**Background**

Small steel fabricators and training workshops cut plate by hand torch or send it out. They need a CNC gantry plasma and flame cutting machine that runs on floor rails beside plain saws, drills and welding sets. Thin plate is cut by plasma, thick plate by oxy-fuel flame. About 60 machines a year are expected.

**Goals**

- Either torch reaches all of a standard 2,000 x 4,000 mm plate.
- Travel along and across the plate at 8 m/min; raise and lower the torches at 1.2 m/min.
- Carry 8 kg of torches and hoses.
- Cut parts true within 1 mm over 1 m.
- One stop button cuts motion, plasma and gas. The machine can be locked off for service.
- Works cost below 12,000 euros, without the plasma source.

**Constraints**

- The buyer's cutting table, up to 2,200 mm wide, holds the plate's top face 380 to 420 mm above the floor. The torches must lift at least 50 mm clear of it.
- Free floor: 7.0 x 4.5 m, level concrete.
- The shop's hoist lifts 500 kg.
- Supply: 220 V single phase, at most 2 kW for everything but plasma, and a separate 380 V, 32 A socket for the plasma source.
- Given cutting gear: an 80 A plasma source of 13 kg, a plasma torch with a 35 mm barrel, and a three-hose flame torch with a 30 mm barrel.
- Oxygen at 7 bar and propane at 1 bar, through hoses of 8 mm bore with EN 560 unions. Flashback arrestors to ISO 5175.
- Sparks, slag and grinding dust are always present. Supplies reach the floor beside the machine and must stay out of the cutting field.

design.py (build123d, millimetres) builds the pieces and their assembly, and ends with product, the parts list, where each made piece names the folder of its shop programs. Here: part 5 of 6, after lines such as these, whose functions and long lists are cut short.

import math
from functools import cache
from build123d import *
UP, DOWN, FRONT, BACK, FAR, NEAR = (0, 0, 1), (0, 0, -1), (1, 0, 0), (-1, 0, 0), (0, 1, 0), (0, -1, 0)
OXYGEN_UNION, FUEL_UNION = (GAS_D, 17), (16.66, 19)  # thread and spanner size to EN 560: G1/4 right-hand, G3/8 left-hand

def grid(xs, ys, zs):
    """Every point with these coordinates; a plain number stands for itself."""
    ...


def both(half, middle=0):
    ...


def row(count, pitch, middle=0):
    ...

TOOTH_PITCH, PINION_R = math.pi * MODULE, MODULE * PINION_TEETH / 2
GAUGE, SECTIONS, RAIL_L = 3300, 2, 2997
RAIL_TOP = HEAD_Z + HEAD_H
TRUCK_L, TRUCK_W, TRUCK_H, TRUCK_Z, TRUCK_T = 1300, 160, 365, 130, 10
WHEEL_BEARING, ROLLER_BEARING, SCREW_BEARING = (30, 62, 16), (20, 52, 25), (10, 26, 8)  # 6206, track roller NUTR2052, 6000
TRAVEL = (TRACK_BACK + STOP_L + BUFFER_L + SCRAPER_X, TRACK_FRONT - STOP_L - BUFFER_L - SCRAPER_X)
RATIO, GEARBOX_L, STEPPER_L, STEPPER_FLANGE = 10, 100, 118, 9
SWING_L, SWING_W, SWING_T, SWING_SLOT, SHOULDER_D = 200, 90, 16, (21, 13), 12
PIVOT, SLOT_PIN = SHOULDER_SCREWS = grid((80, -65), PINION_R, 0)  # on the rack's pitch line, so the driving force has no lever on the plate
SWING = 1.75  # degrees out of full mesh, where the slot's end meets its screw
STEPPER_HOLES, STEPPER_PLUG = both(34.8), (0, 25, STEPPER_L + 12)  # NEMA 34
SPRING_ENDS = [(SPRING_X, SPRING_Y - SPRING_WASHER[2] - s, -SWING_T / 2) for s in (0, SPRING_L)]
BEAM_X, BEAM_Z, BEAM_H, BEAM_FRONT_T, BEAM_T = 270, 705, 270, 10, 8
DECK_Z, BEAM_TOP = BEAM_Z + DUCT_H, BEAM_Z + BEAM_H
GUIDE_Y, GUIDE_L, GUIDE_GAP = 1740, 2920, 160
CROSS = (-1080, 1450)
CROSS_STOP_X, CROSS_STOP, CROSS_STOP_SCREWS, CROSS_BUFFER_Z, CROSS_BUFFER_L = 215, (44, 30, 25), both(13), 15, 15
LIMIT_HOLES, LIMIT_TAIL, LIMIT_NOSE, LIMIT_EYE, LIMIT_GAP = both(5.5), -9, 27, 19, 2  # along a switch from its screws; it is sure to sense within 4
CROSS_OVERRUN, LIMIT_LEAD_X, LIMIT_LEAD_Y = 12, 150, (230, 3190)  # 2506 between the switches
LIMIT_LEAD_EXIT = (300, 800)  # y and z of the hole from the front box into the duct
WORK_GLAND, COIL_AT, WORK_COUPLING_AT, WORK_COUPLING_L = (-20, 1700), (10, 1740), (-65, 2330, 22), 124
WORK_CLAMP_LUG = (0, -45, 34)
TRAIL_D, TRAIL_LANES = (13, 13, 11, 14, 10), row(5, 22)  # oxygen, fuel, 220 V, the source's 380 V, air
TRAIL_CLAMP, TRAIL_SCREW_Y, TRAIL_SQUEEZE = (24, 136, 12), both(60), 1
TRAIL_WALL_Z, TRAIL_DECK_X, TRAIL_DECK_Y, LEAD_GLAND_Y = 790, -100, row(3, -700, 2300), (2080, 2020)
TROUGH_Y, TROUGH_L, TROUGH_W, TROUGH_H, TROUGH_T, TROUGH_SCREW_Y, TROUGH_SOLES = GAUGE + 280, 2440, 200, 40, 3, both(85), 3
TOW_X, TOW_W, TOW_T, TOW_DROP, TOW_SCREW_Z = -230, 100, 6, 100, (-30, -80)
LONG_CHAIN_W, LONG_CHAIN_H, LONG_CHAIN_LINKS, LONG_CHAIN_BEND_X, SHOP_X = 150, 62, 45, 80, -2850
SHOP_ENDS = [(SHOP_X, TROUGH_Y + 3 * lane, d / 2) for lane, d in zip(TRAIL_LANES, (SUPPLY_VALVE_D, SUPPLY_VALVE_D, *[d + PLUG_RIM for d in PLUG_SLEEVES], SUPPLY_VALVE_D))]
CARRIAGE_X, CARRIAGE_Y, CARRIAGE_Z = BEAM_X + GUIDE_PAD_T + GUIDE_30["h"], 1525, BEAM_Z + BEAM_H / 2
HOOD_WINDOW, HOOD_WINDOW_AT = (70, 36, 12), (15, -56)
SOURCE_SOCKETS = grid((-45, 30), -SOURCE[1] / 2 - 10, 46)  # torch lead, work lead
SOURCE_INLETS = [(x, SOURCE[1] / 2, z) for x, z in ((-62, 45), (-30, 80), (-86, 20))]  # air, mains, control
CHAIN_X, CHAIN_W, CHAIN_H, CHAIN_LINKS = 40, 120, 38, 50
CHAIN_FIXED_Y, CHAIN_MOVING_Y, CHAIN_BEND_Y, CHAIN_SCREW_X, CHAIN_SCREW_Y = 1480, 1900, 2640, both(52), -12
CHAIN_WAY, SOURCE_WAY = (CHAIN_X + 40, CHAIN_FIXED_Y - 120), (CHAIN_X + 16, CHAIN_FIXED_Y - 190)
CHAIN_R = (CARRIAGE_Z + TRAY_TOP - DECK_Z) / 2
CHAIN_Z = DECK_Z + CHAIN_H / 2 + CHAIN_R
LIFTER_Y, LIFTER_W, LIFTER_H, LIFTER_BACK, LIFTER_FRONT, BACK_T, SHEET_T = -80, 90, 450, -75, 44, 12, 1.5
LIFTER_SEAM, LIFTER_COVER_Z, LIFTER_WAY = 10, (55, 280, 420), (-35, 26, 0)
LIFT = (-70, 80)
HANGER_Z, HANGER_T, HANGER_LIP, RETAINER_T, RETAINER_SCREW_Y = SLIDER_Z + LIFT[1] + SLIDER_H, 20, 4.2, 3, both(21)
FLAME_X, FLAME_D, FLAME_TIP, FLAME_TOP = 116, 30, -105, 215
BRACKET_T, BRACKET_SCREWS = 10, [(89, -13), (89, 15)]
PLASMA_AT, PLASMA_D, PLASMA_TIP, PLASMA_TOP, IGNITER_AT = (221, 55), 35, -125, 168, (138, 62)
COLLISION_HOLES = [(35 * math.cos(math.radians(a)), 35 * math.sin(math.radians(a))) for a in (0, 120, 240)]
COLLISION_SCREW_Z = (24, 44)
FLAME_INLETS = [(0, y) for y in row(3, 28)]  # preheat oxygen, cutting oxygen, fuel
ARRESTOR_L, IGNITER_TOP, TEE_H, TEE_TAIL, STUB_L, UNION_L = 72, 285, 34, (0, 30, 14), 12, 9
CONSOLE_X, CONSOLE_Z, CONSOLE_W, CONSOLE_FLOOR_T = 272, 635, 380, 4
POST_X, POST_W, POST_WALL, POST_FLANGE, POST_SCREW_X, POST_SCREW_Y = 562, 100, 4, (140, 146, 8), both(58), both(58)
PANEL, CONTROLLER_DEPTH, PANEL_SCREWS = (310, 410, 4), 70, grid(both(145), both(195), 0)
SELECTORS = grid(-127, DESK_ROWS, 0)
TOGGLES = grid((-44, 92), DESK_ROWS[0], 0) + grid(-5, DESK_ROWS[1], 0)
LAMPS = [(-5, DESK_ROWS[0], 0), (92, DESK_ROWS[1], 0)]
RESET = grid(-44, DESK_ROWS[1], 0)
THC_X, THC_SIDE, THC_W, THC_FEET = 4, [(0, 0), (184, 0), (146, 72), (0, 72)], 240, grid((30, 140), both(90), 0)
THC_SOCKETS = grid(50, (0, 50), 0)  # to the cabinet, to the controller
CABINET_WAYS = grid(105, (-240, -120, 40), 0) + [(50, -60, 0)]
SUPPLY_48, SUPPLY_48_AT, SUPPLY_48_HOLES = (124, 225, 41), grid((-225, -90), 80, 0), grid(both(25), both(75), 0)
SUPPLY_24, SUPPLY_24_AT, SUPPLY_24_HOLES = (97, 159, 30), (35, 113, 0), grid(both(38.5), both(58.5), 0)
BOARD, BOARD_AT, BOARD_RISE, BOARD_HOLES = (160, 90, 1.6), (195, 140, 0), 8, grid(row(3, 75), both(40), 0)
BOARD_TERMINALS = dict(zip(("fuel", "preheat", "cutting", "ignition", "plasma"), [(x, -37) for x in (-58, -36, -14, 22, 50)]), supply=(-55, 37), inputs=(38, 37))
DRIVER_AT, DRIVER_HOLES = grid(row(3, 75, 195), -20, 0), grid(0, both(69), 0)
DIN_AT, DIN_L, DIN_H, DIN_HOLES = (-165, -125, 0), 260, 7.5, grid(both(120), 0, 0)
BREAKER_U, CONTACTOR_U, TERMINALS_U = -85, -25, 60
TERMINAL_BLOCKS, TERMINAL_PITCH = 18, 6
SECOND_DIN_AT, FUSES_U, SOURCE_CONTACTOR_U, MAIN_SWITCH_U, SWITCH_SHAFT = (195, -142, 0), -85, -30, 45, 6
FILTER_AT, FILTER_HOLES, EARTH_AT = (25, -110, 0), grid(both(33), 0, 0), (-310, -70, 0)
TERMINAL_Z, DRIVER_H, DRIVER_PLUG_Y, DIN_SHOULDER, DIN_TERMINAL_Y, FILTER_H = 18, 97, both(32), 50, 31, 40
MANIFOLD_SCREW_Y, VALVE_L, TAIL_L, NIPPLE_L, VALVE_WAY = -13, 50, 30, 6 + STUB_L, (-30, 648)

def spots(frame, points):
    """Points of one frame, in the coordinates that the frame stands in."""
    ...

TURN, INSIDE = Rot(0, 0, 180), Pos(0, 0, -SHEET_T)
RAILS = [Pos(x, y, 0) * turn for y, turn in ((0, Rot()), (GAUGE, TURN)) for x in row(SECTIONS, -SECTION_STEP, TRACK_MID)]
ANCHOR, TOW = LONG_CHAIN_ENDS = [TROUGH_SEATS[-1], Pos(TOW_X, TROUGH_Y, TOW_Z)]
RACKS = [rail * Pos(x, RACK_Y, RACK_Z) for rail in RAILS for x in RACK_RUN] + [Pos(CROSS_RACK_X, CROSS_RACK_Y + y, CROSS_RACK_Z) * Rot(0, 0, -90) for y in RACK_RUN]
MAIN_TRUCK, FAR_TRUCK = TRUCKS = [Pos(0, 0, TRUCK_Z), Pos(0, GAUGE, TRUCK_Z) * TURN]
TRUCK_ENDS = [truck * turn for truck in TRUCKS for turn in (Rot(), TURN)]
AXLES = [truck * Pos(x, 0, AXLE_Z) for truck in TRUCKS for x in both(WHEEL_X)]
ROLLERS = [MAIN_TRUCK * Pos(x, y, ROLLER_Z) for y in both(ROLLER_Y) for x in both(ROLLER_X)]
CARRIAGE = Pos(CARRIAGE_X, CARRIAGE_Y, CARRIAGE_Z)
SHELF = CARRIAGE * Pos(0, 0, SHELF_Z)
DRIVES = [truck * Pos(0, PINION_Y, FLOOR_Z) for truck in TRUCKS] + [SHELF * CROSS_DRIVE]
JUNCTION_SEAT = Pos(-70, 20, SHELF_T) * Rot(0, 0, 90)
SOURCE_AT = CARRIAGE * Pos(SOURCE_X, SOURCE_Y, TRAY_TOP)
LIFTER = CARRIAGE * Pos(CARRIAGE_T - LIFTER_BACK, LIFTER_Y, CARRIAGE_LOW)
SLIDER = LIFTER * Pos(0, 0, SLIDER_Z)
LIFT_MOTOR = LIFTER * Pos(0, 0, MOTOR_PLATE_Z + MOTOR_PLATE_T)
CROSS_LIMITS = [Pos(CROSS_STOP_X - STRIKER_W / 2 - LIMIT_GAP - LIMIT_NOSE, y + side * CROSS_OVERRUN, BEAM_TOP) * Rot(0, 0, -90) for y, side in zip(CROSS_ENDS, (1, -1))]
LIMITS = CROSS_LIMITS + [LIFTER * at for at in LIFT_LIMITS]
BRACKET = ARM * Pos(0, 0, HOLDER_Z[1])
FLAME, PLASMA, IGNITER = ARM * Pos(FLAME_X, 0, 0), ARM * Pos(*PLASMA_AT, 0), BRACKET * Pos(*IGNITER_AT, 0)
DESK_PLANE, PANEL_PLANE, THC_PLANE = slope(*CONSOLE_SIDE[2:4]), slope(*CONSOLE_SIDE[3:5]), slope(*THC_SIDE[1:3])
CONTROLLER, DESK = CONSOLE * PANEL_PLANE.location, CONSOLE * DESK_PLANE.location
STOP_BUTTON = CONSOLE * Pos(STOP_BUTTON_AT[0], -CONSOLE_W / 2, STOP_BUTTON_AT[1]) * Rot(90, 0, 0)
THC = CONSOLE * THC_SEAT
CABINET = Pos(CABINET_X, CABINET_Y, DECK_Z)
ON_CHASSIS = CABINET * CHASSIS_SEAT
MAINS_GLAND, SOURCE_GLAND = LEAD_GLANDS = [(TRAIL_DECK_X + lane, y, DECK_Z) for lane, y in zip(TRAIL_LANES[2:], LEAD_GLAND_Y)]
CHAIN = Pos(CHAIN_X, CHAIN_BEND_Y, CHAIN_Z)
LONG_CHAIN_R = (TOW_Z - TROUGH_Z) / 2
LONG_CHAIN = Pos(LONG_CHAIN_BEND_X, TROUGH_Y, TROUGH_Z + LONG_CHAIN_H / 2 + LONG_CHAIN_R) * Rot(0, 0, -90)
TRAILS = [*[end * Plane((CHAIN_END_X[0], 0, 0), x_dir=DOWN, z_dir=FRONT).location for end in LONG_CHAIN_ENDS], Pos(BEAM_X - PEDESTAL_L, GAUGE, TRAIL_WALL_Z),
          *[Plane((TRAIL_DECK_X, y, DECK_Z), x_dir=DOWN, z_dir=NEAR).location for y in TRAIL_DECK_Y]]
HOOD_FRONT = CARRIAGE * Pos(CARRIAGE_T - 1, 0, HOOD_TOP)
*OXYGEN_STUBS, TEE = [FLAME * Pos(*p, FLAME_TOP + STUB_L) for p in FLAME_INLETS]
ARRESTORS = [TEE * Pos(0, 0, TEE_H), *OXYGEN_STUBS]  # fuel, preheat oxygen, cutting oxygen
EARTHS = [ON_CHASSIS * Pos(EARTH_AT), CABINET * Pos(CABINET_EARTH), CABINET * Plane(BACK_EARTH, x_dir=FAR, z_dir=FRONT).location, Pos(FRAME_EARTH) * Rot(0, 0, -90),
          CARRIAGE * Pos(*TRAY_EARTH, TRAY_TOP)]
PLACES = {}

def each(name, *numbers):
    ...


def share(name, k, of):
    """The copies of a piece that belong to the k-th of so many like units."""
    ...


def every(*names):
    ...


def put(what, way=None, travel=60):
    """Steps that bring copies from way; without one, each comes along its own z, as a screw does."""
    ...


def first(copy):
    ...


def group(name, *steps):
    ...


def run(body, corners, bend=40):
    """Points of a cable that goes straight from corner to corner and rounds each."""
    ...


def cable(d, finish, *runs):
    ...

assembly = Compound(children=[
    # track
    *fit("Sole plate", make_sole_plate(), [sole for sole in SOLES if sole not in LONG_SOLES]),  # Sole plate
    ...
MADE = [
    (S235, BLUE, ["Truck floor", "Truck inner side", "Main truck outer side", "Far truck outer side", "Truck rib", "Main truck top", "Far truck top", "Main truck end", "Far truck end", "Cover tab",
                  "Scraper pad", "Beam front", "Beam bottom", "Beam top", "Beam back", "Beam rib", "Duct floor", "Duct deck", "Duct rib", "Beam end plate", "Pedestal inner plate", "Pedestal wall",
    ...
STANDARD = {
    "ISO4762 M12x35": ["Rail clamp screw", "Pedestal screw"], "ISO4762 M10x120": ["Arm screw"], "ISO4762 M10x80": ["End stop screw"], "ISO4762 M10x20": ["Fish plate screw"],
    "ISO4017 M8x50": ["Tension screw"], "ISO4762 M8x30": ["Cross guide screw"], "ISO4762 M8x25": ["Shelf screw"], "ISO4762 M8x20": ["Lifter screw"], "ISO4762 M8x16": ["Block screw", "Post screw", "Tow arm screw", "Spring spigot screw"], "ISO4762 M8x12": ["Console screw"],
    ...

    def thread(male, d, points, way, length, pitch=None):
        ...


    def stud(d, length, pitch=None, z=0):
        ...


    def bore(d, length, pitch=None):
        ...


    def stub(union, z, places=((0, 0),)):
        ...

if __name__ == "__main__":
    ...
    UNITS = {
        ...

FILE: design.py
        "three-hose machine flame torch, barrel 30, inlets G1/4, G1/4 and G3/8 left-hand, with copper nozzle": {
            "Flame torch": ("brass", "#8a7358 paint", 1300, stub(OXYGEN_UNION, FLAME_TOP + STUB_L, FLAME_INLETS[:2]) + stub(FUEL_UNION, FLAME_TOP + STUB_L, FLAME_INLETS[2:])), "Flame nozzle": ("copper", "copper", 32)},
        "pilot flame igniter with 24 V 4 W gas valve": {"Igniter": ("brass", "#5a4c40 paint", 260, stud(12, 60, 1, 45)), "Igniter nut": ("brass", "brass", 4, bore(12, 4, 1)), "Igniter valve": ("brass", "#c9c4b8 paint", 180)},
        "machine plasma torch 80 A, barrel 35": {"Plasma torch": ("phenolic laminate", "#b8ab84 plastic", 520), "Plasma shield cup": ("ceramic", "#33352c plastic", 110)},
        "torch collision holder with sprung seat, bore 35, and switches": {
            "Collision holder": ("aluminium", "#b85a32 paint", 620, thread(False, 5, [(*p, 0) for p in COLLISION_HOLES], UP, 8) + thread(False, 5, grid(0, PLASMA_D / 2, COLLISION_SCREW_Z), FAR, 20))},
        "inverter plasma source 80 A with air valve and 50:1 arc voltage divider": {
            "Plasma source": ("steel", "#10b4cc paint", 12500), "Plasma source front": ("ABS V0", "#20262e plastic", 500),
            "Plasma source rear handle": ("ABS V0", "#20262e plastic", 35), "Plasma source dial": ("ABS", "#c9d6d0 plastic", 8)},
        "ignition transformer 24 V 10 W, potted": {"Ignition transformer": ("pbt", "#c9c7ba plastic", 110)},
        "junction box with 16 terminals, two rows at 3.5 mm pitch": {"Carriage junction box": ("pbt", "grey plastic", 55)},

        "inductive proximity switch M12, 24 V, 4 mm": {"Home switch": ("brass", "nickel plated", 45, stud(12, 40, 1)), "Home switch nut": ("brass", "nickel plated", 4, bore(12, 4, 1))},
        "inductive proximity switch 18 x 18 x 36, 24 V, 5 mm, sensing at its end": {"Limit switch": ("pbt", "#30343a plastic", 25)},
        "inductive proximity switch 18 x 18 x 36, 24 V, 5 mm, sensing on its top": {"Lift limit switch": ("pbt", "#30343a plastic", 25)},
        "CNC cutting controller with 10.4 inch screen, keys and USB, 24 V 40 W": {
            "Controller": ("steel", "#1b1d2b paint", 4200), "Controller keys": ("polyester", "#e4e8f0 plastic", 60), "Controller bezel": ("ABS", "#b9bdcc plastic", 30), "Controller screen": ("glass", "#1d282b plastic", 85)},
        "arc voltage torch height controller, 24 V, PWM output 2 A": {
            "Height controller": ("steel", "#59625f paint", 1400, thread(False, 4, THC_FEET, UP, 10)), "Height controller panel": ("aluminium", "#ddd3b0 paint", 70), "Height controller dial": ("ABS", "#5a4038 plastic", 5)},
        "rotary selector switch for a 22 mm hole, two positions, 24 V 3 A": {"Selector": ("pa6", "black plastic", 19, stud(22, 14, 1.5)), "Selector contacts": ("pa6", "grey plastic", 23, bore(22, -15, 1.5))},
        "toggle switch M12, (on)-off-(on), 10 A 250 V, with boot": {"Toggle": ("brass", "black plastic", 16, stud(12, 12, 1)), "Toggle contacts": ("thermoset plastic", "black plastic", 15, bore(12, -15, 1))},
        "panel push button 12 mm, 1 NO, 2 A 36 V": {"Reset button": ("stainless steel", "steel", 10, stud(12, 12, 1)), "Reset contacts": ("pbt", "black plastic", 6, bore(12, -15, 1))},
        "LED pilot lamp 8 mm, 24 V": {"Pilot lamp": ("pc", "#56605e plastic", 2, stud(8, 12, 0.75)), "Pilot lamp socket": ("pbt", "black plastic", 3, bore(8, -15, 0.75))},
        "mushroom emergency stop switch for a 22 mm hole, latching, 2 NC, 24 V 3 A": {
            "Emergency stop collar": ("pa6", "#d9c9a0 plastic", 14, stud(22, 14, 1.5)), "Emergency stop button": ("pa6", "#dc4a3c plastic", 14), "Emergency stop contacts": ("pa6", "grey plastic", 32, bore(22, -15, 1.5))},
        "switched-mode power supply for steppers, 220 V to 48 V 12.5 A, 600 W": {"Drive power supply": ("aluminium", "aluminium", 980, thread(False, 4, SUPPLY_48_HOLES, UP, 5.5))},
        "switched-mode power supply for controls, 220 V to 24 V 6.5 A, 150 W": {"Control power supply": ("aluminium", "aluminium", 480, thread(False, 3, SUPPLY_24_HOLES, UP, 5.5))},
        "stepper driver 7.2 A, 24 to 80 V DC, with stall alarm output and keyed terminal plugs": {"Stepper driver": ("aluminium", "black paint", 560), "Driver plug": ("pa6", "green plastic", 10)},
        "top-hat rail EN 60715, 35 x 7.5, 260 long": {"Top-hat rail": ("steel", "zinc steel", 90)},
        "circuit breaker 2 poles, C16, 230 V, rail clip": {"Circuit breaker": ("pa6", "white plastic", 220)},
        "contactor 18 A, 4 NO, coil 24 V DC with diode, rail clip": {"Contactor": ("pa6", "dark grey plastic", 420)},
        "row of 18 double-deck terminal blocks 4 mm2, the two at its ends earth terminals, rail clip": {"Terminal row": ("pa6", "grey plastic", 335)},
        "row of 6 lever fuse terminals with fuses 5 x 20 of 0.5 to 3.15 A, rail clip": {"Fuse terminal row": ("pa6", "black plastic", 120)},
        "contactor 32 A 400 V, 3 poles and 1 NO auxiliary, coil 24 V DC with diode, rail clip": {"Source contactor": ("pa6", "dark grey plastic", 530)},
        "main switch-disconnector, 6 poles, 32 A 400 V, rail clip, with square shaft 6": {"Main switch": ("pa6", "grey plastic", 480)},
        "padlockable door-coupling handle for a 22 mm hole and square shaft 6": {
            "Main switch handle": ("pa6", "#c0281e plastic", 60, stud(22, 14, 1.5)), "Main switch handle nut": ("pa6", "black plastic", 2, bore(22, 6, 1.5))},
        "mains plug IEC 60309, 230 V 16 A, two poles and earth, with cord grip": {"Mains plug": ("pa6", "#2c3038 plastic", 130)},
        "mains plug IEC 60309, 400 V 32 A, three poles and earth, with cord grip": {"Source plug": ("pa6", "#c0281e plastic", 230)},
        "welding cable plug and socket 35 mm2, mated, in a rubber boot": {"Work lead plug": ("brass in rubber", "#2c3038 plastic", 260)},
        "magnetic work clamp 80, 200 A, with cable plug": {"Work clamp": ("steel", "zinc steel", 650)},
        "mains filter 250 V 16 A": {"Mains filter": ("steel", "nickel plated", 260)},
        "ring terminal M5, 2.5 mm2": {"Earth ring terminal": ("copper", "tinned", 2)},
    }
    pieces = {name: {"folder": name.lower().replace(" ", "_"), "material": material, "finish": finish} for material, finish, names in MADE for name in names}
    pieces |= {name: {"bought": size} for size, names in STANDARD.items() for name in names}
    pieces |= {name: {"bought": unit, **dict(zip(("material", "finish", "grams", "threads"), data))} for unit, parts in UNITS.items() for name, data in parts.items()}

    # ------------------------------------------------------------ bodies, joints and gearing
    def where(frame, point=(0, 0, 0)):
        return spots(frame, [point])[0]

    def rack_at(drive):
        return each("Rack")[min(range(len(RACKS)), key=lambda k: (RACKS[k].position - drive.position).length)]

    DRIVE_NAMES = ("main", "far", "cross")
    DRIVE_FIXED = ("Shoulder screw", "Spring lug", "Lug screw", "Tension screw", "Drive spring", "Tension nut", "Tension lock nut")
    DRIVE_SWUNG = ("Drive plate", "Gearbox housing", "Gearbox screw", "Stepper motor stator", "Stepper screw", "Spring spigot screw", "Pinion guard", "Pinion guard floor", "Pinion guard screw")
    SOURCE_PARTS = every("Plasma source", "Plasma source front", "Plasma source rear handle", "Plasma source dial")
    moving = {
        "carriage": every("Cross guide block", "Carriage plate", "Block screw", "Carriage shelf", "Striker", "Shelf screw", "Carriage junction box", "Carriage hood", "Hood front", "Source tray", "Hood screw",
                          "Source screw", "Ignition transformer", "Box screw", "Lifter back", "Lifter screw", "Lifter foot", "Ram wiper bush", "Bearing hanger",
                          "Lift motor plate", "Ledge screw", "Lift guide rail", "Lift guide screw", "Lift bearing outer ring", "Bearing retainer", "Retainer screw", "Lift motor", "Lift motor screw",
                          "Lifter cover", "Lifter cover side", "Lifter lid", "Lifter grommet", "Lifter cover screw", "Drag chain moving run", "Hood grommet", "Bush set screw", "Lift limit switch") + share("Limit switch screw", 1, 2) + each("Chain screw", 3, 4)
        + SOURCE_PARTS + ["Earth ring terminal-5", "Earth screw-2", "Seat washer-6"] + [copy for name in DRIVE_FIXED for copy in share(name, 2, 3)],
        "ram": every("Lift guide block", "Slider", "Slider screw", "Lift flag", "Flag screw", "Arm screw", "Pilot gas tee", "Ram", "Lead screw nut", "Ram screw", "Arm socket", "Arm socket screw", "Torch arm", "Arm thumb screw", "Torch clamp", "Clamp knob", "Flame torch",
                     "Flame nozzle", "Arm key", "Flashback arrestor", "Fuel flashback arrestor", "Plasma bracket", "Bracket screw", "Igniter", "Igniter nut", "Igniter valve", "Collision holder", "Collision holder screw", "Torch set screw", "Plasma torch", "Plasma shield cup"),
        "lead screw": every("Lead screw", "Lift bearing inner ring", "Lift bearing lock nut", "Coupling", "Coupling set screw", "Lift motor shaft"),
    }
    joints = [
        {"name": "travel", "type": "slide", "on": "track", "moves": "gantry", "at": [0, 0, RAIL_TOP], "axis": FRONT, "range": TRAVEL, "lifts_off": True},
        {"name": "cross", "type": "slide", "on": "gantry", "moves": "carriage", "at": where(CARRIAGE), "axis": FAR, "range": CROSS},
        {"name": "lift", "type": "slide", "on": "carriage", "moves": "ram", "at": where(SLIDER), "axis": UP, "range": LIFT},
        {"name": "lead screw", "type": "hinge", "on": "carriage", "moves": "lead screw", "at": where(LIFTER, (0, 0, HANGER_Z + HANGER_T / 2)), "axis": UP},
    ]
    couples = [{"follows": "lead screw", "drive": "lift", "ratio": -360 / 4, "between": ["Lead screw-1", "Lead screw nut-1"], "unit": True}]
    springs, swing_stops = [], []

    def spins(name, parent, at, axis, copies, **more):
        moving[name] = copies
        joints.append({"name": name, "type": "hinge", "on": parent, "moves": name, "at": at, "axis": axis, **more})

    for n, (side, drive, parent, axis, hand) in enumerate(zip(DRIVE_NAMES, DRIVES, ("gantry", "gantry", "carriage"), ("travel", "travel", "cross"), (1, -1, -1)), 1):
        swing, (plate_end, lug_end) = f"{side} drive plate", spots(drive, SPRING_ENDS)
        spins(swing, parent, where(drive * Pos(0, 0, -SWING_T / 2), PIVOT), UP, [f"Seat washer-{n}", *[copy for name in DRIVE_SWUNG for copy in share(name, n - 1, 3)]], range=(0, SWING))
        springs.append({"copy": f"Drive spring-{n}", "from": [parent, lug_end], "to": [swing, plate_end]})
        swing_stops.append({"joint": swing, "at": 0, "between": [f"Pinion-{n}", rack_at(drive)]})
        spins(f"{side} pinion", swing, where(drive), UP, [f"{name}-{n}" for name in ("Gearbox output shaft", "Pinion key", "Pinion", "Pinion washer", "Pinion screw")])
        spins(f"{side} rotor", swing, where(drive, (0, 0, GEARBOX_L)), UP, [f"Stepper motor rotor-{n}", f"Gearbox input hub-{n}", f"Hub clamp screw-{n}"])
        couples += [{"follows": f"{side} pinion", "drive": axis, "ratio": hand * math.degrees(1 / PINION_R), "between": [f"Pinion-{n}", rack_at(drive)]},
                    {"follows": f"{side} rotor", "drive": f"{side} pinion", "ratio": RATIO, "between": [f"Gearbox input hub-{n}", f"Gearbox output shaft-{n}"], "unit": True}]
    for k in range(4):
        spins(f"wheel {k + 1}", "gantry", where(AXLES[k]), FAR, [f"Wheel-{k + 1}", *share("Wheel bearing outer ring", k, 4)])
        spins(f"side roller {k + 1}", "gantry", where(ROLLERS[k], (0, 0, ROLLER_BEARING[2] / 2)), UP, [f"Side roller outer ring-{k + 1}"])
    track = every("Sole plate", "Long sole plate", "Jack screw", "Rail dowel", "Rail foot", "Rail web", "Rail head", "Rail rack seat", "Rail clamp", "Rail clamp washer", "Rail clamp screw", "Fish plate", "Fish plate screw", "End stop", "End stop screw",
                  "Track buffer", "Trip block", "Trip block screw", "Chain trough", "Trough screw", "Long drag chain fixed run", "Mains plug", "Source plug",
                  "Oxygen supply valve", "Fuel supply valve", "Air supply valve")
    track += each("Long chain screw", 1, 2) + each("Trailing line clamp", 1) + each("Trailing clamp screw", 1, 2) + each("Rack")[:-3] + each("Rack screw")[:-12]
    taken = set(track).union(*moving.values())
    bodies = {"track": track, "gantry": [copy for copy in every(*pieces) if copy not in taken], **moving}

    # ------------------------------------------------------------ joins and order; plate is MAG welded, long seams in stitches from both sides; sheet is TIG welded
    # Screws without a lock nut go in with medium thread lock, but for the hand screws; the gas train's ports get a sealant that is rated for oxygen, and it is leak tested at 10 bar.
    # Rails, trucks and beam are stress relieved at 600 C and pressed straight within 0.3 before they are ground.
    joins, order = [], []

    def join(kind, copy, *others):
        joins.extend([copy, other, kind] for other in others)

    def weld(copy, way, *others, travel=60):
        join("weld", copy, *others)
        return put(copy, way, travel)

    def press(kind, copies, into, way=None, travel=20):
        join(kind, into, *copies)
        return put(copies, way, travel)

    def bearing(name, n, way):
        return put([f"{name} outer ring-{n}", f"{name} inner ring-{n}"], way, 70)

    def toward(frame, way):
        return tuple((frame * Pos(way)).position - frame.position)

    order += [{"put": every("Sole plate", "Long sole plate")}] + put("Jack screw")
    for n, rail in enumerate(RAILS, 1):
        order += group(f"rail {n}", first(f"Rail foot-{n}"), weld(f"Rail web-{n}", UP, f"Rail foot-{n}"), weld(f"Rail head-{n}", UP, f"Rail web-{n}"), weld(f"Rail rack seat-{n}", toward(rail, NEAR), f"Rail web-{n}"),
                       *[press("press", [pin], f"Rail head-{n}", toward(rail, BACK)) for pin, section in zip(each("Rail dowel"), (1, len(RAILS))) if section == n])
        order += put(f"@rail {n}", UP if n % SECTIONS == 1 else BACK, 150)
    order += put("Fish plate-1", FAR, 120) + put("Fish plate-2", NEAR, 120) + put("Fish plate screw") + put(each("Rail clamp")[::2], FAR) + put(each("Rail clamp")[1::2], NEAR) + put("Rail clamp washer") + put("Rail clamp screw")
    order += put(each("Rack")[:-3]) + put(each("Rack screw")[:-12]) + put(each("Trip block", 1, 2), FAR) + put(each("Trip block", 3, 4), NEAR) + put("Trip block screw")

    def drive_unit(k):
        """Builds a drive; gives the steps that hang it under its truck or shelf on the bench. The tension screw is run in last, with the pinion in mesh."""
        n, out = k + 1, [toward(DRIVES[k], (0, -10, 0)), (0, 0, -50)]
        join("clamp", f"Gearbox input hub-{n}", f"Stepper motor rotor-{n}")
        order.extend(group(f"pinion guard {n}", first(f"Pinion guard-{n}"), weld(f"Pinion guard floor-{n}", DOWN, f"Pinion guard-{n}")))
        order.extend(group(f"drive {n}", first(f"Drive plate-{n}"), put([f"Gearbox {part}-{n}" for part in ("housing", "output shaft", "input hub")], UP), put(share("Gearbox screw", k, 3)),
                           put([f"Stepper motor stator-{n}", f"Stepper motor rotor-{n}"], UP), put(share("Stepper screw", k, 3), travel=140), put(f"Hub clamp screw-{n}"), put(f"Pinion key-{n}", toward(DRIVES[k], FRONT), 30),
                           put(f"Pinion-{n}", DOWN), put(f"Pinion washer-{n}"), put(f"Pinion screw-{n}"), put(f"@pinion guard {n}", DOWN, 80), put(share("Pinion guard screw", k, 3)),
                           put(f"Seat washer-{n}", toward(DRIVES[k], NEAR)), put(f"Spring spigot screw-{n}")))
        order.extend(group(f"tensioner {n}", first(f"Tension screw-{n}"), put(f"Seat washer-{n + 3}"), put(f"Tension nut-{n}"), put(f"Spring lug-{n}", toward(DRIVES[k], NEAR)), put(f"Tension lock nut-{n}")))
        return put(f"@drive {n}", DOWN, 250) + put(share("Shoulder screw", k, 3)) + [{"put": [what], "path": out} for what in (f"Drive spring-{n}", f"@tensioner {n}")] + put(share("Lug screw", k, 3))

    for k, (side, truck) in enumerate(zip(("Main", "Far"), TRUCKS)):
        floor, inner, outer, top = f"Truck floor-{k + 1}", f"Truck inner side-{k + 1}", f"{side} truck outer side-1", f"{side} truck top-1"
        inward, outward = toward(truck, FAR), toward(truck, NEAR)
        steps = first(floor) + weld(inner, inward, floor)
        for rib in share("Truck rib", k, 2):
            steps += weld(rib, outward, floor, inner, travel=250)
        steps += weld(top, UP, inner) + weld(outer, outward, floor, top, travel=120)
        for n, way in enumerate((toward(truck, FRONT), toward(truck, BACK)), 1):
            steps += weld(f"{side} truck end-{n}", way, inner, outer, top) + weld(f"Scraper pad-{2 * k + n}", way, f"{side} truck end-{n}")
            if side == "Main":
                steps += weld(f"Cover tab-{n}", NEAR, f"Main truck end-{n}")
        steps += press("press", share("Pedestal dowel", k, 2), top, UP)
        for n in (2 * k + 1, 2 * k + 2):
            join("press", f"Wheel-{n}", *share("Wheel bearing outer ring", n - 1, 4))
            order += group(f"wheel set {n}", first(f"Wheel-{n}"), bearing("Wheel bearing", 2 * n - 1, inward), put(f"Bearing spacer-{n}", outward), bearing("Wheel bearing", 2 * n, outward))
            steps += put(f"@wheel set {n}", DOWN, 130) + put(share("Axle spacer", n - 1, 4), DOWN, 90) + put(f"Axle-{n}", inward, 190) + put(f"Axle keeper-{n}", UP, 20) + put(share("Keeper screw", n - 1, 4))
            steps += put(f"{side} scraper-{n - 2 * k}", toward(TRUCK_ENDS[n - 1], FRONT)) + put(share("Scraper washer", n - 1, 4)) + put(share("Scraper screw", n - 1, 4))
        if side == "Main":
            for n, pin in enumerate(each("Eccentric stud"), 1):
                order += group(f"roller {n}", first(pin), bearing("Side roller", n, UP), put(f"Roller sleeve-{n}", UP))
                steps += put(f"@roller {n}", DOWN) + put(f"Roller lock nut-{n}", travel=40)
        steps += put(f"Home switch-{k + 1}") + put(f"Home switch nut-{k + 1}") + drive_unit(k)
        order += group(f"truck {k + 1}", steps) + put(f"@truck {k + 1}", UP, 150)  # it stands on blocks until the beam is on

    steps = first("Beam front-1") + weld("Beam bottom-1", DOWN, "Beam front-1")
    for rib in each("Beam rib"):
        steps += weld(rib, BACK, "Beam front-1", "Beam bottom-1", travel=150)
    steps += weld("Beam back-1", BACK, "Beam bottom-1") + weld("Beam top-1", UP, "Beam front-1", "Beam back-1") + weld("Duct floor-1", BACK, "Beam bottom-1")
    for rib in each("Duct rib"):
        steps += weld(rib, UP, "Duct floor-1", "Beam back-1", travel=280)
    steps += weld("Duct deck-1", UP, "Duct floor-1", "Beam back-1", travel=280) + weld("Cross rack seat-1", BACK, "Beam back-1")
    for n, way in enumerate((NEAR, FAR), 1):
        plate, walls = f"Pedestal inner plate-{n}", share("Pedestal wall", n - 1, 2)
        steps += weld(f"Guide pad-{n}", FRONT, "Beam front-1") + weld(f"Guide shoulder-{n}", FRONT, f"Guide pad-{n}")
        steps += weld(plate, DOWN, "Beam bottom-1", "Duct floor-1") + weld(walls[0], DOWN, plate, "Beam front-1") + weld(walls[1], DOWN, plate, "Duct floor-1")
        steps += weld(f"Pedestal foot-{n}", DOWN, plate, *walls) + weld(f"Beam end plate-{n}", way, "Beam front-1", "Beam top-1", "Beam back-1", "Duct deck-1", f"Pedestal foot-{n}", *walls)

    def by_hatch(name):
        """Pieces that come into the duct through the nearest hatch."""
        moves = [min((hatch.position - at.position for hatch in PLACES["Duct hatch"]), key=abs) for at in PLACES[name]]
        return [{"put": [copy], "path": [(0, 0, z), (0, y, 0), (x - 60, 0, 0)]} for copy, (x, y, z) in zip(each(name), moves)]

    order += group("beam", steps, put(every("Mains gland", "Source lead gland")), by_hatch("Mains gland nut"), by_hatch("Source lead gland nut"),
                   press("snap", each("Deck grommet"), "Duct deck-1"), press("snap", each("Beam grommet"), "Beam top-1"), put("Cross guide rail"), put("Cross guide screw"), put("Cross guide block", NEAR, GUIDE_L / 2),
                   put(each("Rack")[-3:]), put(each("Rack screw")[-12:]))
    order += put("@beam", UP, 150) + put("Pedestal screw", travel=520) + press("snap", each("Beam hole plug"), "Beam top-1") + press("snap", each("Deck hole plug"), "Duct deck-1")
    order += put("End stop") + put("Track buffer", travel=25) + put("End stop screw", travel=90)

    order += put("Carriage plate", FRONT) + put("Block screw")
    steps = drive_unit(2)
    order += group("shelf", first("Carriage shelf-1"), put("Striker", DOWN), put(each("Shelf screw", 1, 2)), put("Carriage junction box", UP), put(each("Box screw", 1, 2)), steps)
    order += put("@shelf", UP, 100) + put(each("Shelf screw")[2:]) + put("Cross stop") + put("Cross stop screw") + put("Cross buffer") + put("Limit switch") + put(share("Limit switch screw", 0, 2))

    order += group("spindle", first("Bearing hanger-1"), bearing("Lift bearing", 1, UP), bearing("Lift bearing", 2, UP), put("Bearing retainer", UP), put("Retainer screw"), put("Lead screw", DOWN), put("Lift bearing lock nut", UP))
    order += group("lift drive", first("Lift motor plate-1"), put(["Lift motor-1", "Lift motor shaft-1"], UP), put("Lift motor screw"))
    order += group("lifter foot", first("Lifter foot-1"), press("press", each("Ram wiper bush"), "Lifter foot-1", UP), put("Bush set screw"))
    order += group("lifter", first("Lifter back-1"), put("Lift guide rail", FRONT), put("Lift guide screw"), put("Lift guide block", UP, 200), put("Lift limit switch"), put(share("Limit switch screw", 1, 2)),
                   put("Slider", FRONT), put("Slider screw"), put("Ram", FRONT), put("Lead screw nut", UP), put("Ram screw"), put("@lifter foot", DOWN, 150), put(each("Ledge screw", 1, 4)),
                   put("@spindle", UP, 450), put(each("Ledge screw", 2, 5)), put("Coupling", UP), put("@lift drive", UP, 170), put(each("Ledge screw", 3, 6)), put("Coupling set screw"))
    order += put("@lifter", FRONT) + put("Lifter screw", travel=130) + put("Lift flag", FAR) + put("Flag screw")
    order += group("lifter cover", first("Lifter cover-1"), weld("Lifter cover side-1", FAR, "Lifter cover-1"), weld("Lifter lid-1", UP, "Lifter cover-1", "Lifter cover side-1"), press("snap", each("Lifter grommet"), "Lifter lid-1")) + put("@lifter cover", FRONT, 130) + put("Lifter cover screw")
    order += group("hood", first("Carriage hood-1"), weld("Hood front-1", FRONT, "Carriage hood-1"), weld("Source tray-1", UP, "Carriage hood-1"), press("snap", each("Hood grommet"), "Hood front-1", FRONT)) + put("@hood", UP, 250) + put("Hood screw")
    order += put("Earth ring terminal-5") + put("Earth screw-2") + put(SOURCE_PARTS, UP) + put("Source screw") + put("Ignition transformer", NEAR) + put(each("Box screw", 3, 4))

    join("clamp", "Torch clamp-1", "Flame torch-1")
    order += group("bracket", first("Plasma bracket-1"), put("Collision holder", UP), put("Collision holder screw"), put(every("Igniter", "Igniter nut", "Igniter valve"), FAR))
    order += group("torches", first("Torch clamp-1"), put("Torch arm", BACK), put("Arm screw", travel=130), put("Arm key", UP), put(["Flame torch-1", "Flame nozzle-1"], UP, 140), put("Pilot gas tee", UP),
                   put(every("Flashback arrestor", "Fuel flashback arrestor")), put("Clamp knob"), put("@bracket", FAR, 120), put("Bracket screw"), put(["Plasma torch-1", "Plasma shield cup-1"], UP, 230), put("Torch set screw"))
    order += put("Arm socket", DOWN) + put("Arm socket screw", travel=70) + put("@torches", FRONT) + put("Arm thumb screw")

    join("snap", "Top-hat rail-1", "Circuit breaker-1", "Contactor-1", "Terminal row-1")
    join("snap", "Top-hat rail-2", "Fuse terminal row-1", "Source contactor-1", "Main switch-1")
    order += group("chassis", first("Chassis plate-1"), press("press", every("Board standoff", "Chassis clinch nut") + ["Earth stud-1"], "Chassis plate-1", FRONT), put("Drive power supply"), put("Drive supply screw"), put("Control power supply"), put("Control supply screw"),
                   *[put([f"Stepper driver-{k + 1}", *share("Driver plug", k, 3)], BACK) for k in range(3)], put("Top-hat rail", BACK), put("Mains filter", BACK), put("Switchgear screw", travel=120),
                   put("Fuse terminal row", NEAR, 260), put("Source contactor", NEAR, 200), put("Main switch", NEAR, 150),
                   put("Terminal row", FAR, 260), put("Contactor", FAR, 200), put("Circuit breaker", FAR, 120), put("Earth ring terminal-1"), put("Earth nut-1"), put("Relay board", BACK), put("Board screw"))
    order += group("cabinet", first("Cabinet shell-1"), press("press", each("Back clinch nut") + share("Panel clinch nut", 2, 3), "Cabinet shell-1"), press("press", each("Chassis standoff"), "Cabinet shell-1", FRONT),
                   press("press", ["Earth stud-2"], "Cabinet shell-1", DOWN), weld("Cabinet end-1", NEAR, "Cabinet shell-1"), weld("Cabinet end-2", FAR, "Cabinet shell-1"), press("snap", each("Cabinet grommet"), "Cabinet shell-1"), put("Sign plate", FRONT), put(share("Panel screw", 2, 3)))
    order += put("@cabinet", UP) + put("Cabinet washer") + put("Cabinet screw") + put(each("Earth ring terminal", 2, 4)) + put("Earth nut-2") + put("Earth screw-1") + put("@chassis", BACK, 250) + put("Chassis screw", travel=250)

    for name, valves, nipples, tail in (("Fuel", (1,), ["Fuel nipple"], "Fuel hose tail"), ("Oxygen", (2, 3), ["Gallery plug", "Oxygen inlet nipple", "Oxygen nipple"], "Hose tail")):
        order += group(f"{name} train", first(f"{name} manifold-1"), *[put([f"Gas valve-{n}", f"Gas valve coil-{n}"], FAR) for n in valves], put(every(*nipples)), put(tail)) + put(f"@{name} train", UP)
    order += put("Manifold screw") + put(every("Drag chain fixed run", "Drag chain moving run"), FAR, 150) + put("Chain screw", travel=15)
    order += put("Chain trough", UP) + put("Trough screw") + put("Tow arm", FAR) + put("Tow arm screw") + put(every("Long drag chain fixed run", "Long drag chain moving run"), UP) + put("Long chain screw", travel=15)
    order += [step for copy, at in zip(each("Trailing line clamp"), TRAILS) for step in put(copy, toward(at, BACK))] + put("Trailing clamp screw") + put(every("Mains plug", "Source plug", "Oxygen supply valve", "Fuel supply valve", "Air supply valve", "Work lead plug", "Work clamp"), UP)

    FACE, DESK_UP = tuple(PANEL_PLANE.z_dir), tuple(DESK_PLANE.z_dir)

    def by_window(copy, at, lift):
        """A piece that comes into the console through the opening of the desk or of the controller."""
        opening = DESK if at.position.X > POST_X else CONTROLLER
        return [{"put": [copy], "path": [lift, tuple(Vector(where(opening, (0, 0, -30))) - at.position - Vector(lift)), toward(opening, (0, 0, 120))]}]

    order += group("post", first("Post foot-1"), weld("Post-1", UP, "Post foot-1"), weld("Post head-1", UP, "Post-1")) + put("@post", UP) + put(each("Post screw")[:4], travel=20)
    order += group("desk", first("Desk plate-1"), put(every("Selector", "Toggle", "Reset button", "Pilot lamp")), put(every("Selector contacts", "Toggle contacts", "Reset contacts", "Pilot lamp socket"), tuple(-DESK_PLANE.z_dir)))
    order += group("console", first("Console front-1"), press("press", each("Panel clinch nut")[:8], "Console front-1"), weld("Console floor-1", BACK, "Console front-1", travel=470),
                   weld("Console near side-1", NEAR, "Console front-1", "Console floor-1"), weld("Console far side-1", FAR, "Console front-1", "Console floor-1"),
                   put(["Emergency stop collar-1", "Emergency stop button-1"], NEAR), by_window("Emergency stop contacts-1", STOP_BUTTON, (0, 40, 0)),
                   put(every("Height controller", "Height controller panel", "Height controller dial"), UP),
                   *[by_window(copy, at, (0, 0, -30)) for copy, at in zip(each("Height controller screw"), PLACES["Height controller screw"])])
    order += put("@console", UP)
    for copy, at in zip(each("Console screw"), PLACES["Console screw"]):
        order += by_window(copy, at, (0, 0, 20))
    order += put(every("Controller", "Controller keys", "Controller bezel", "Controller screen"), FACE, 90) + put("@desk", DESK_UP, 50) + put(each("Panel screw")[:8], travel=15)
    order += group("back", first("Cabinet back-1"), press("press", ["Earth stud-3"], "Cabinet back-1", BACK), put("Earth ring terminal-3"), put("Earth nut-3"), put("Main switch handle"), put("Main switch handle nut"))
    order += put("@back", BACK) + put("Cabinet back screw") + put("Duct hatch", BACK) + put("Hatch screw") + put("Main cover", NEAR)
    order += group("guard", first("Far drive guard-1"), weld("Far guard lid-1", UP, "Far drive guard-1")) + put("@guard", UP, 300) + put("Cover washer", travel=15) + put("Cover screw", travel=15)
    order += group("valve hood", first("Valve hood-1"), weld("Valve hood end-1", FAR, "Valve hood-1")) + [{"put": ["@valve hood"], "path": [(0, 0, 50), (0, 10, 0), (0, 0, 100)]}] + put("Valve hood screw")  # past the cabinet's louvres

    # ------------------------------------------------------------ cables and hoses
    # Both mains leads, oxygen, fuel and air come through the long chain, outside the cutting field. One lockable main switch cuts off both leads.
    # 220 V 16 A  plug > mains lead 3 x 2.5 > main switch > breaker C16 > filter > 24 V supply, and > contactor poles 1 and 2 > the two 48 V supplies
    # 380 V 20 A  plug, fused at the wall > lead 4 x 4 > main switch > source contactor > 4 x 4 in the chain > plasma source; its air hose and work lead share the chain
    # Earth  both plugs > terminal row > a lead each to chassis plate, cabinet, cabinet back and beam, and the source's fourth core, which goes on to the tray. The console carries 24 V only.
    # 48 V 12.5 A  supply 1 > drivers 1 and 2 (7.2 A each) > 4 x 1.5 screened > main and far stepper, 6 A a phase
    # 48 V 12.5 A  supply 2 > driver 3 (7.2 A) > 4 x 1.5 screened in the chain > cross stepper, 6 A a phase
    # 24 V 6.5 A  fuse 1, 2.5 A > controller 1.7 A; fuse 2, 0.5 A > home and limit switches; fuse 3, 1 A > stop button's first contact > reset button, which pole 4 then bridges > both contactors' coils
    # 24 V after pole 3  fuse 4, 3.15 A > height controller 2 A; fuse 5, 0.5 A > lift limits and collision switches; fuse 6, 2 A > relay board 1.5 A
    # Stop loop  stop button's second contact > source contactor's auxiliary > the three drivers' alarm outputs > the controller's emergency stop input
    # So a stop cuts all four motors, the source and the gas; the controller drops its program and outputs. Reset only gives power back, and nothing moves or lights until Start is pressed.
    # Controller: 25 cores > terminal row > step and direction to each driver, home and limit switches, stop loop; 12 cores > relay board; desk switches and lamps on its own terminals
    # Controller > 15 cores > height controller: up, down, find the plate, automatic height, corner hold; back come arc good, height found, and collision, which halts travel and cross
    # Height controller: 18 cores > terminal row > carriage cable > junction box > lift motor, lift limits, collision switches, arc voltage and arc good of the source
    # Relay board: fuel, preheat and cutting oxygen valves; igniter valve, ignition transformer and plasma start through the carriage cable
    # Carriage cable 14 x 0.34, its screen earthed in the cabinet: lift motor 2, switch supply 2, lift limits 2, collision 1, arc voltage 2, arc good 1, plasma start 2, ignition 1, spare 1; each core has its own terminal at both ends
    # There are no brakes or encoders: the lift screw locks itself.
    cables = []

    def lay(d, finish, *corners, bend=None):
        cables.append(cable(d, finish, run("gantry", corners, bend or 5 * d)))

    def terminal(at, u, v, high):
        return where(ON_CHASSIS * Pos(at), (u, v, high))

    def supply(k, pole):
        at, size = ((SUPPLY_48_AT[0], SUPPLY_48), (SUPPLY_48_AT[1], SUPPLY_48), (SUPPLY_24_AT, SUPPLY_24))[k]
        return terminal(at, row(7, 9.5)[pole], 8 - size[1] / 2, TERMINAL_Z)

    def on_rail(u, side, rail=DIN_AT):
        return terminal(rail, u, side * DIN_TERMINAL_Y, DIN_SHOULDER)

    def fuse(number, side):
        return on_rail(FUSES_U + row(6, 8)[number - 1], side, SECOND_DIN_AT)

    def main_switch(pole, side):
        return on_rail(MAIN_SWITCH_U + row(6, 15)[pole], side, SECOND_DIN_AT)

    def source_contactor(u, side):
        return on_rail(SOURCE_CONTACTOR_U + u, side, SECOND_DIN_AT)

    def strip(pole, side=-1):
        return on_rail(TERMINALS_U + row(TERMINAL_BLOCKS, TERMINAL_PITCH)[pole], side)

    def driver(k, plug, along=0):
        return terminal(DRIVER_AT[k], 0, DRIVER_PLUG_Y[plug] + along, DRIVER_H + 12)

    def board(name):
        return terminal(BOARD_AT, *BOARD_TERMINALS[name], BOARD_RISE + BOARD[2])

    def mains_filter(u, side):
        return terminal(FILTER_AT, u, side * 28, FILTER_H)

    def off_chassis(point, high):
        return (ON_CHASSIS.position.X - high, *point[1:])

    def jumper(d, finish, a, b, high):
        lay(d, finish, a, off_chassis(a, high), off_chassis(b, high), b)

    def leave(start, way, slot, high, z):
        """From a terminal to one of six places in a grommet of the cabinet's floor, and down to z."""
        x, y, _ = where(CABINET * Pos(CABINET_WAYS[way]) * Rot(0, 0, 60 * slot), (10, 0, 0))
        return [start, off_chassis(start, high), (x, y, DECK_Z + 45), (x, y, z)]

    def duct(corners, x, y):
        """Goes on through the ribs' windows in the lane at x, as far as y."""
        _, start, z = corners[-1]
        return corners + [(x, start + 110, z), (x, y, z)]

    # Within the cabinet
    jumper(7, "brown", on_rail(BREAKER_U, 1), mains_filter(0, -1), 104)
    jumper(7, "brown", mains_filter(-12, 1), on_rail(CONTACTOR_U - 6, 1), 94)
    jumper(4, "brown", on_rail(CONTACTOR_U - 6, 1), on_rail(CONTACTOR_U - 17, 1), 70)
    jumper(6, "brown", mains_filter(12, 1), supply(2, 1), 64)
    jumper(7, "brown", on_rail(CONTACTOR_U - 17, -1), supply(0, 1), 114)
    jumper(7, "brown", on_rail(CONTACTOR_U - 6, -1), supply(1, 1), 114)
    jumper(4, "red", strip(1, 1), on_rail(CONTACTOR_U + 17, 1), 70)
    jumper(7, "brown", main_switch(5, 1), on_rail(BREAKER_U, -1), 140)
    jumper(8, "black", main_switch(1, 1), source_contactor(6, 1), 82)
    jumper(5, "red", supply(2, 5), fuse(1, 1), 76)
    jumper(5, "red", fuse(2, -1), strip(4), 76)
    jumper(5, "red", supply(2, 6), on_rail(CONTACTOR_U + 6, 1), 84)
    jumper(5, "red", on_rail(CONTACTOR_U + 6, -1), fuse(5, -1), 92)
    jumper(5, "red", fuse(6, 1), board("supply"), 122)
    jumper(5, "red", fuse(4, 1), strip(10, 1), 86)
    jumper(4, "red", strip(1, 1), source_contactor(-17, 1), 112)  # coil
    jumper(4, "grey", source_contactor(-17, -1), strip(11), 102)  # auxiliary
    for k, (source, pole) in enumerate(((0, 4), (0, 6), (1, 5))):
        jumper(6, "red", supply(source, pole), driver(k, 0, 10), 130 + 7 * k)
        jumper(4, "grey", strip(9 + 2 * k, 1), driver(k, 1), 152 + 5 * k)
    jumper(4, "grey", board("ignition"), strip(6, 1), 170)
    jumper(4, "grey", board("plasma"), strip(7, 1), 175)
    for k, at in enumerate(EARTHS[:4]):
        start = strip(0, (1, -1)[k % 2])
        x, y = VALVE_WAY[0], VALVE_WAY[1] + 9
        way = [start, off_chassis(start, 124 + 4 * k)] if k < 3 else leave(start, 1, 4, 196, 862) + [(x - 25, 400, 862), (x, y, 862), (x, y, DECK_Z + 25)]
        lay(4, "green", *way, *spots(at, [(0, 48, 25), (0, 36, 2.5), (0, 18, 2.5)]), bend=12)

    # Down the pedestal, along the main truck and up the post to the console
    def to_console(d, start, slot, y, *ends):
        corners = leave(start, 0, slot, 168 + 9 * slot, BEAM_Z)
        z, x = TRUCK_Z + 245, CONSOLE_X + 50
        lay(d, "grey", *corners, (-60, y + 10, 560), (-60, y + 10, z + 45), (200, y, z), (POST_X, y, z), (POST_X, y, CONSOLE_Z + 35), (x, y, CONSOLE_Z + 35), *ends)

    def behind(frame, x, y, depth):
        return where(frame, (x, y, -depth - 35)), where(frame, (x, y, -depth))

    to_console(10, strip(12), 0, 3, *behind(CONTROLLER, 3, -60, CONTROLLER_DEPTH))
    to_console(7, board("inputs"), 1, 12, *behind(CONTROLLER, 60, -60, CONTROLLER_DEPTH))
    THC_PLUGS = [behind(THC, x, y, 12) for x, y, _ in THC_SOCKETS]
    to_console(8, strip(10), 3, -6, (CONSOLE_X + 30, -6, 900), *THC_PLUGS[0])
    lay(8, "grey", *behind(CONTROLLER, THC_SOCKETS[1][1], 60, CONTROLLER_DEPTH)[::-1], *THC_PLUGS[1])
    lay(4, "red", *behind(STOP_BUTTON * INSIDE, -8, 0, 45)[::-1], (CONSOLE_X + 150, -118, 715), *behind(CONTROLLER, -118, -140, CONTROLLER_DEPTH))
    corners = leave(strip(2), 0, 4, 204, BEAM_Z)
    lay(5, "red", *corners, (-60, -4, 560), (-60, -4, 420), (200, -14, 375), (POST_X, -14, 375), (POST_X, -14, STOP_BUTTON.position.Z), *behind(STOP_BUTTON * INSIDE, 0, 0, 45))
    lay(3, "red", *spots(DESK * Pos(RESET[0]), grid(0, 0, (-28, -45))), *behind(STOP_BUTTON * INSIDE, 8, 0, 45))
    for (x, y, _), depth in [(p, 43) for p in SELECTORS] + [(p, 28) for p in TOGGLES + LAMPS]:
        across = 0.8 * x + 0.1 * y
        lay(3, "grey", where(DESK, (x, y, -depth)), where(DESK, (x, y, -depth - 12)), (CONSOLE_X + 170, across, 700), *behind(CONTROLLER, across, -160, CONTROLLER_DEPTH))

    # Travel motors and switches
    PLUGS = [where(drive * Pos(0, 0, GEARBOX_L), STEPPER_PLUG) for drive in DRIVES]
    HOMES = [where(at, (0, 0, 18)) for at in PLACES["Home switch"]]
    LANE_Z = BEAM_Z + 58

    def above(point, z):
        return (*point[:2], z)

    lay(8, "orange", *leave(driver(0, 0, -10), 0, 5, 160, BEAM_Z), (-10, -25, 520), above(PLUGS[0], 440), PLUGS[0])
    lay(4, "black", *leave(strip(8), 0, 2, 186, BEAM_Z), (-20, 35, 520), above(HOMES[0], 440), HOMES[0])
    lay(8, "orange", *duct(leave(driver(1, 0, -10), 1, 3, 150, LANE_Z), -160, GAUGE - 45), (-10, GAUGE + 10, LANE_Z), (-10, GAUGE + 25, 520), above(PLUGS[1], 440), PLUGS[1])
    lay(4, "black", *duct(leave(strip(7), 2, 1, 120, LANE_Z), 20, GAUGE - 30), (20, GAUGE - 35, 520), above(HOMES[1], 440), HOMES[1])
    EXIT_Y, EXIT_Z = LIMIT_LEAD_EXIT
    for k, (at, y) in enumerate(zip(CROSS_LIMITS, LIMIT_LEAD_Y)):
        z = EXIT_Z - 6 * k
        lay(4, "black", *leave(strip(5 + k), 2, 5 - k, 108 + 6 * k, z), (CROSS_STOP_X, EXIT_Y, z), (CROSS_STOP_X, y, z), *grid(LIMIT_LEAD_X, y, (BEAM_TOP - 60, BEAM_TOP + 15)),
            *spots(at, grid(0, (LIMIT_TAIL - 14, LIMIT_TAIL), 9)), bend=14)
    for k, (at, name) in enumerate(zip(PLACES["Gas valve coil"], ("fuel", "preheat", "cutting"))):
        coil, (x, y) = where(at, (0, -17, 22)), (VALVE_WAY[0] + 8 * (k - 1), VALVE_WAY[1])
        lay(5, "black", *leave(board(name), 1, (2, 1, 0)[k], 178 + 6 * k, 855), (x, 400, 855), (x, y, 855), (x, y, DECK_Z + 85), (coil[0], coil[1] - 30, DECK_Z + 85), (coil[0], coil[1] - 30, coil[2]), coil)

    # Through the chains, side by side
    def round_bend(body, chain, x, radius):
        return [[body, where(chain * Rot(angle, 0, 0), (x, 0, -radius)), toward(chain * Rot(angle, 0, 0), FAR)] for angle in range(0, 180, 45)]

    def by_chain(d, finish, x, before, after, *more, start=()):
        low, high = both(CHAIN_R, CHAIN_Z)
        cables.append(cable(d, finish, *start, run("gantry", [*before, (x, CHAIN_WAY[1], low), (x, CHAIN_FIXED_Y, low)], 3.5 * d), round_bend("carriage", CHAIN, x - CHAIN_X, CHAIN_R),
                            run("carriage", [(x, CHAIN_BEND_Y, high), (x, CHAIN_MOVING_Y - 90, high), *after], 3.5 * d), *more))

    def in_clamp(k, number, along=0):
        return where(TRAILS[number], ((TRAIL_SQUEEZE - TRAIL_D[k]) / 2, TRAIL_LANES[k], along))

    def from_shop(k, last=-1):
        """The runs of a supply line from the floor beside the track to its last clamp on the deck."""
        y, (low, high) = TROUGH_Y + TRAIL_LANES[k], both(LONG_CHAIN_R, LONG_CHAIN.position.Z)
        (shop_x, *shop), wall, deck = SHOP_ENDS[k], in_clamp(k, 2, DECK_Z + 45 - TRAIL_WALL_Z), in_clamp(k, 3, -240)
        return [run("track", [SHOP_ENDS[k], (shop_x + 80, *shop), in_clamp(k, 0, -150), in_clamp(k, 0, 35), (ANCHOR.position.X + 110, y, low), (ANCHOR.position.X + 200, y, low)]),
                round_bend("gantry", LONG_CHAIN, -TRAIL_LANES[k], LONG_CHAIN_R),
                run("gantry", [(LONG_CHAIN_BEND_X, y, high), (TOW_X + 110, y, high), in_clamp(k, 1, 35), in_clamp(k, 1, -90), above(in_clamp(k, 1, -90), 470), in_clamp(k, 2, -110), wall, above(deck, wall[2]),
                               in_clamp(k, 3, -80), in_clamp(k, last)], 45)]

    HOOD_WAY_Y, WINDOW_AT = CARRIAGE_Y + 215, where(HOOD_FRONT, (0, *HOOD_WINDOW_AT))
    JUNCTION = SHELF * JUNCTION_SEAT
    FUEL_OUT, FUEL_IN = PLACES["Fuel hose tail"]
    *OXYGEN_OUTS, OXYGEN_IN = PLACES["Hose tail"]
    for k, (finish, outlet, arrestor) in enumerate(zip(("#7a2a20", "#3a3830", "#3a3830"), (FUEL_OUT, *OXYGEN_OUTS), ARRESTORS)):
        tail, top = where(outlet, (0, 0, TAIL_L)), where(arrestor, (0, 0, ARRESTOR_L))
        x, y, z = 14 * k - 4.5, WINDOW_AT[1] + 22 - 14 * k, WINDOW_AT[2] + 6
        by_chain(13, finish, x, [tail, (tail[0], 1080 - 20 * k, tail[2]), (x, 1280 - 20 * k, tail[2] + 4)],
                 [(x + 30, HOOD_WAY_Y + 14 - 14 * k, z), (200 + 14 * (2 - k), HOOD_WAY_Y + 14 - 14 * k, z), (200 + 14 * (2 - k), y, z), (395, y, z), (395, y, 980)],
                 run("ram", [(425, y, 800), (470, y - 10, 800), (475, y - 20, 990), above(top, 990), top], 45))
    AIR_INLET, SOURCE_MAINS = [spots(SOURCE_AT * Pos(inlet), grid(0, (60, 0), 0)) for inlet in SOURCE_INLETS[:2]]
    by_chain(TRAIL_D[4], "#8a7c6a", 36, [in_clamp(4, -1, 20), (-45, 1400, DECK_Z + 10), (-45, 1230, DECK_Z + 40), (36, 1230, DECK_Z + 34)], AIR_INLET, start=from_shop(4))

    def up_to_chain(x):
        return grid(x, SOURCE_WAY[1] - 6, (LANE_Z + 40, CHAIN_Z - CHAIN_R))

    by_chain(TRAIL_D[3], "black", 49, duct(leave(source_contactor(6, -1), 3, 0, 150, LANE_Z + 40), 0, 1150) + up_to_chain(49), SOURCE_MAINS)
    TORCH_SOCKET, WORK_SOCKET = spots(SOURCE_AT, SOURCE_SOCKETS)
    hanging = run("gantry", [WORK_COUPLING_AT, (WORK_COUPLING_AT[0], 2230, WORK_COUPLING_AT[2]), (-60, 1900, 130), (-20, 1540, 270), (*WORK_GLAND, 370), (*WORK_GLAND, 600)], 120)
    turns = [(COIL_AT[0] + (175 - k) * math.cos(math.radians(45 * k)), COIL_AT[1] - (225 - k) * math.sin(math.radians(45 * k)), 8 + 1.7 * k) for k in range(37)]
    lay(12, "#8a7c6a", *spots(Pos(WORK_COUPLING_AT), grid(0, (WORK_COUPLING_L, 190), 0)), (55, 2520, 8), (55, 2200, 8), (185, 1950, 8), *turns, *spots(Pos(COIL_AT) * Pos(WORK_CLAMP_LUG), [(0, 170, 50), (100, 60, 30), (90, -80, 0), (0, -80, 0), (0, 0, 0)]))
    by_chain(12, "black", 63, [(*WORK_GLAND, 640), (*WORK_GLAND, LANE_Z + 40), (63, 1500, LANE_Z + 40), *up_to_chain(63)],
             [(50, HOOD_WAY_Y, 1100), (165, HOOD_WAY_Y, 1100), (165, 1480, 1100), (52, 1440, 1100), (52, 1320, 1145), (WORK_SOCKET[0], 1290, 1150), (WORK_SOCKET[0], 1325, WORK_SOCKET[2]), WORK_SOCKET], start=[hanging])
    by_chain(9, "grey", 75, duct(leave(strip(3), 2, 0, 134, LANE_Z), 45, CHAIN_WAY[1] - 60) + [(75, CHAIN_WAY[1], 830)],
             [(60, 1780, 1140), (60, HOOD_WAY_Y, 1040), (JUNCTION.position.X, HOOD_WAY_Y, 1033), where(JUNCTION, (26, 0, 13))])
    by_chain(8, "orange", 85, duct(leave(driver(2, 0, -10), 1, 5, 140, LANE_Z), 60, CHAIN_WAY[1] - 60) + [(85, CHAIN_WAY[1], 830)], [(100, 1750, 1285), above(PLUGS[2], 1285), PLUGS[2]])

    # Supplies from the shop
    for k, (finish, inlet) in enumerate((("#27508c", OXYGEN_IN), ("#b8401e", FUEL_IN))):
        tail, x = where(inlet, (0, 0, TAIL_L)), 25 * k - 340
        cables.append(cable(TRAIL_D[k], finish, *from_shop(k), run("gantry", [in_clamp(k, -1, 20), in_clamp(k, -1, 60), (x, 1000, tail[2]), (x, *tail[1:]), tail], 55)))
    for k, (x, y, _), pole, slot in zip((2, 3), LEAD_GLANDS, (5, 1), (4, 2)):
        z = LANE_Z + 20 * k - 20
        inside = duct(leave(main_switch(pole, -1), 3, slot, 230 - 18 * k, z), x, y)[::-1]
        cables.append(cable(TRAIL_D[k], "black", *from_shop(k, -2), run("gantry", [in_clamp(k, -2, 20), *grid(x, y + 110, (in_clamp(k, -2)[2], DECK_Z + 95)), (x, y, DECK_Z + 95), *inside], 45)))

    # On the carriage
    def on_carriage(d, *corners, ram=None, finish="black"):
        cables.append(cable(d, finish, run("carriage", corners, 4 * d), run("ram", ram, 4 * d) if ram else []))

    def out_of_hood(k):
        x, y, z = where(JUNCTION, (5 * k - 24, -20, 18))
        return [(x, y, z), (x + 25, y, z), (WINDOW_AT[0] - 25, y, WINDOW_AT[2] - 10), (WINDOW_AT[0] + 22, y, WINDOW_AT[2] - 10)]

    for k, (d, (dx, dy), end) in enumerate(((4, (-3, 3), where(LIMITS[2], (0, LIMIT_TAIL, 9))), (4, (2, 4), where(LIMITS[3], (0, LIMIT_TAIL, 9))), (6, (0, -3), where(LIFT_MOTOR, (0, 0, 90))))):
        x, y, z = where(LIFTER * Pos(dx, dy, LIFTER_H), LIFTER_WAY)
        start = out_of_hood(k)
        lane, turn = (LIFTER.position.X - 8 - 6 * k, end[1] + 5), end[2] + (30 if k else -11)
        inside = [(x, y, z - 40), (*lane, z - 90), (*lane, turn), above(end, turn)] if k < 2 else [(x, y, z - 22), above(end, z - 24)]
        on_carriage(d, *start, above(start[-1], z + 20), (x, y, z + 20), *inside, end)
    VALVE_TOP, VALVE_COIL = spots(IGNITER * Pos(0, 0, IGNITER_TOP), [(0, 0, 60), (27, 15, 22)])
    COLLISION_LEAD, ELECTRODE, TORCH_TOP = where(BRACKET * Pos(*PLASMA_AT, BRACKET_T), (-20, 18, 58)), where(IGNITER, (0, 9, 160)), where(PLASMA, (0, 0, PLASMA_TOP))
    on_carriage(4, *out_of_hood(3), (360, 1575, 980), ram=[(420, 1580, 790), (520, 1580, 790), (VALVE_COIL[0], 1570, VALVE_COIL[2]), VALVE_COIL])
    on_carriage(4, *out_of_hood(4), (366, 1582, 980), ram=[(420, 1586, 700), (600, 1560, 700), above(COLLISION_LEAD, 670), COLLISION_LEAD])
    FUEL_TAIL = where(TEE, TEE_TAIL)
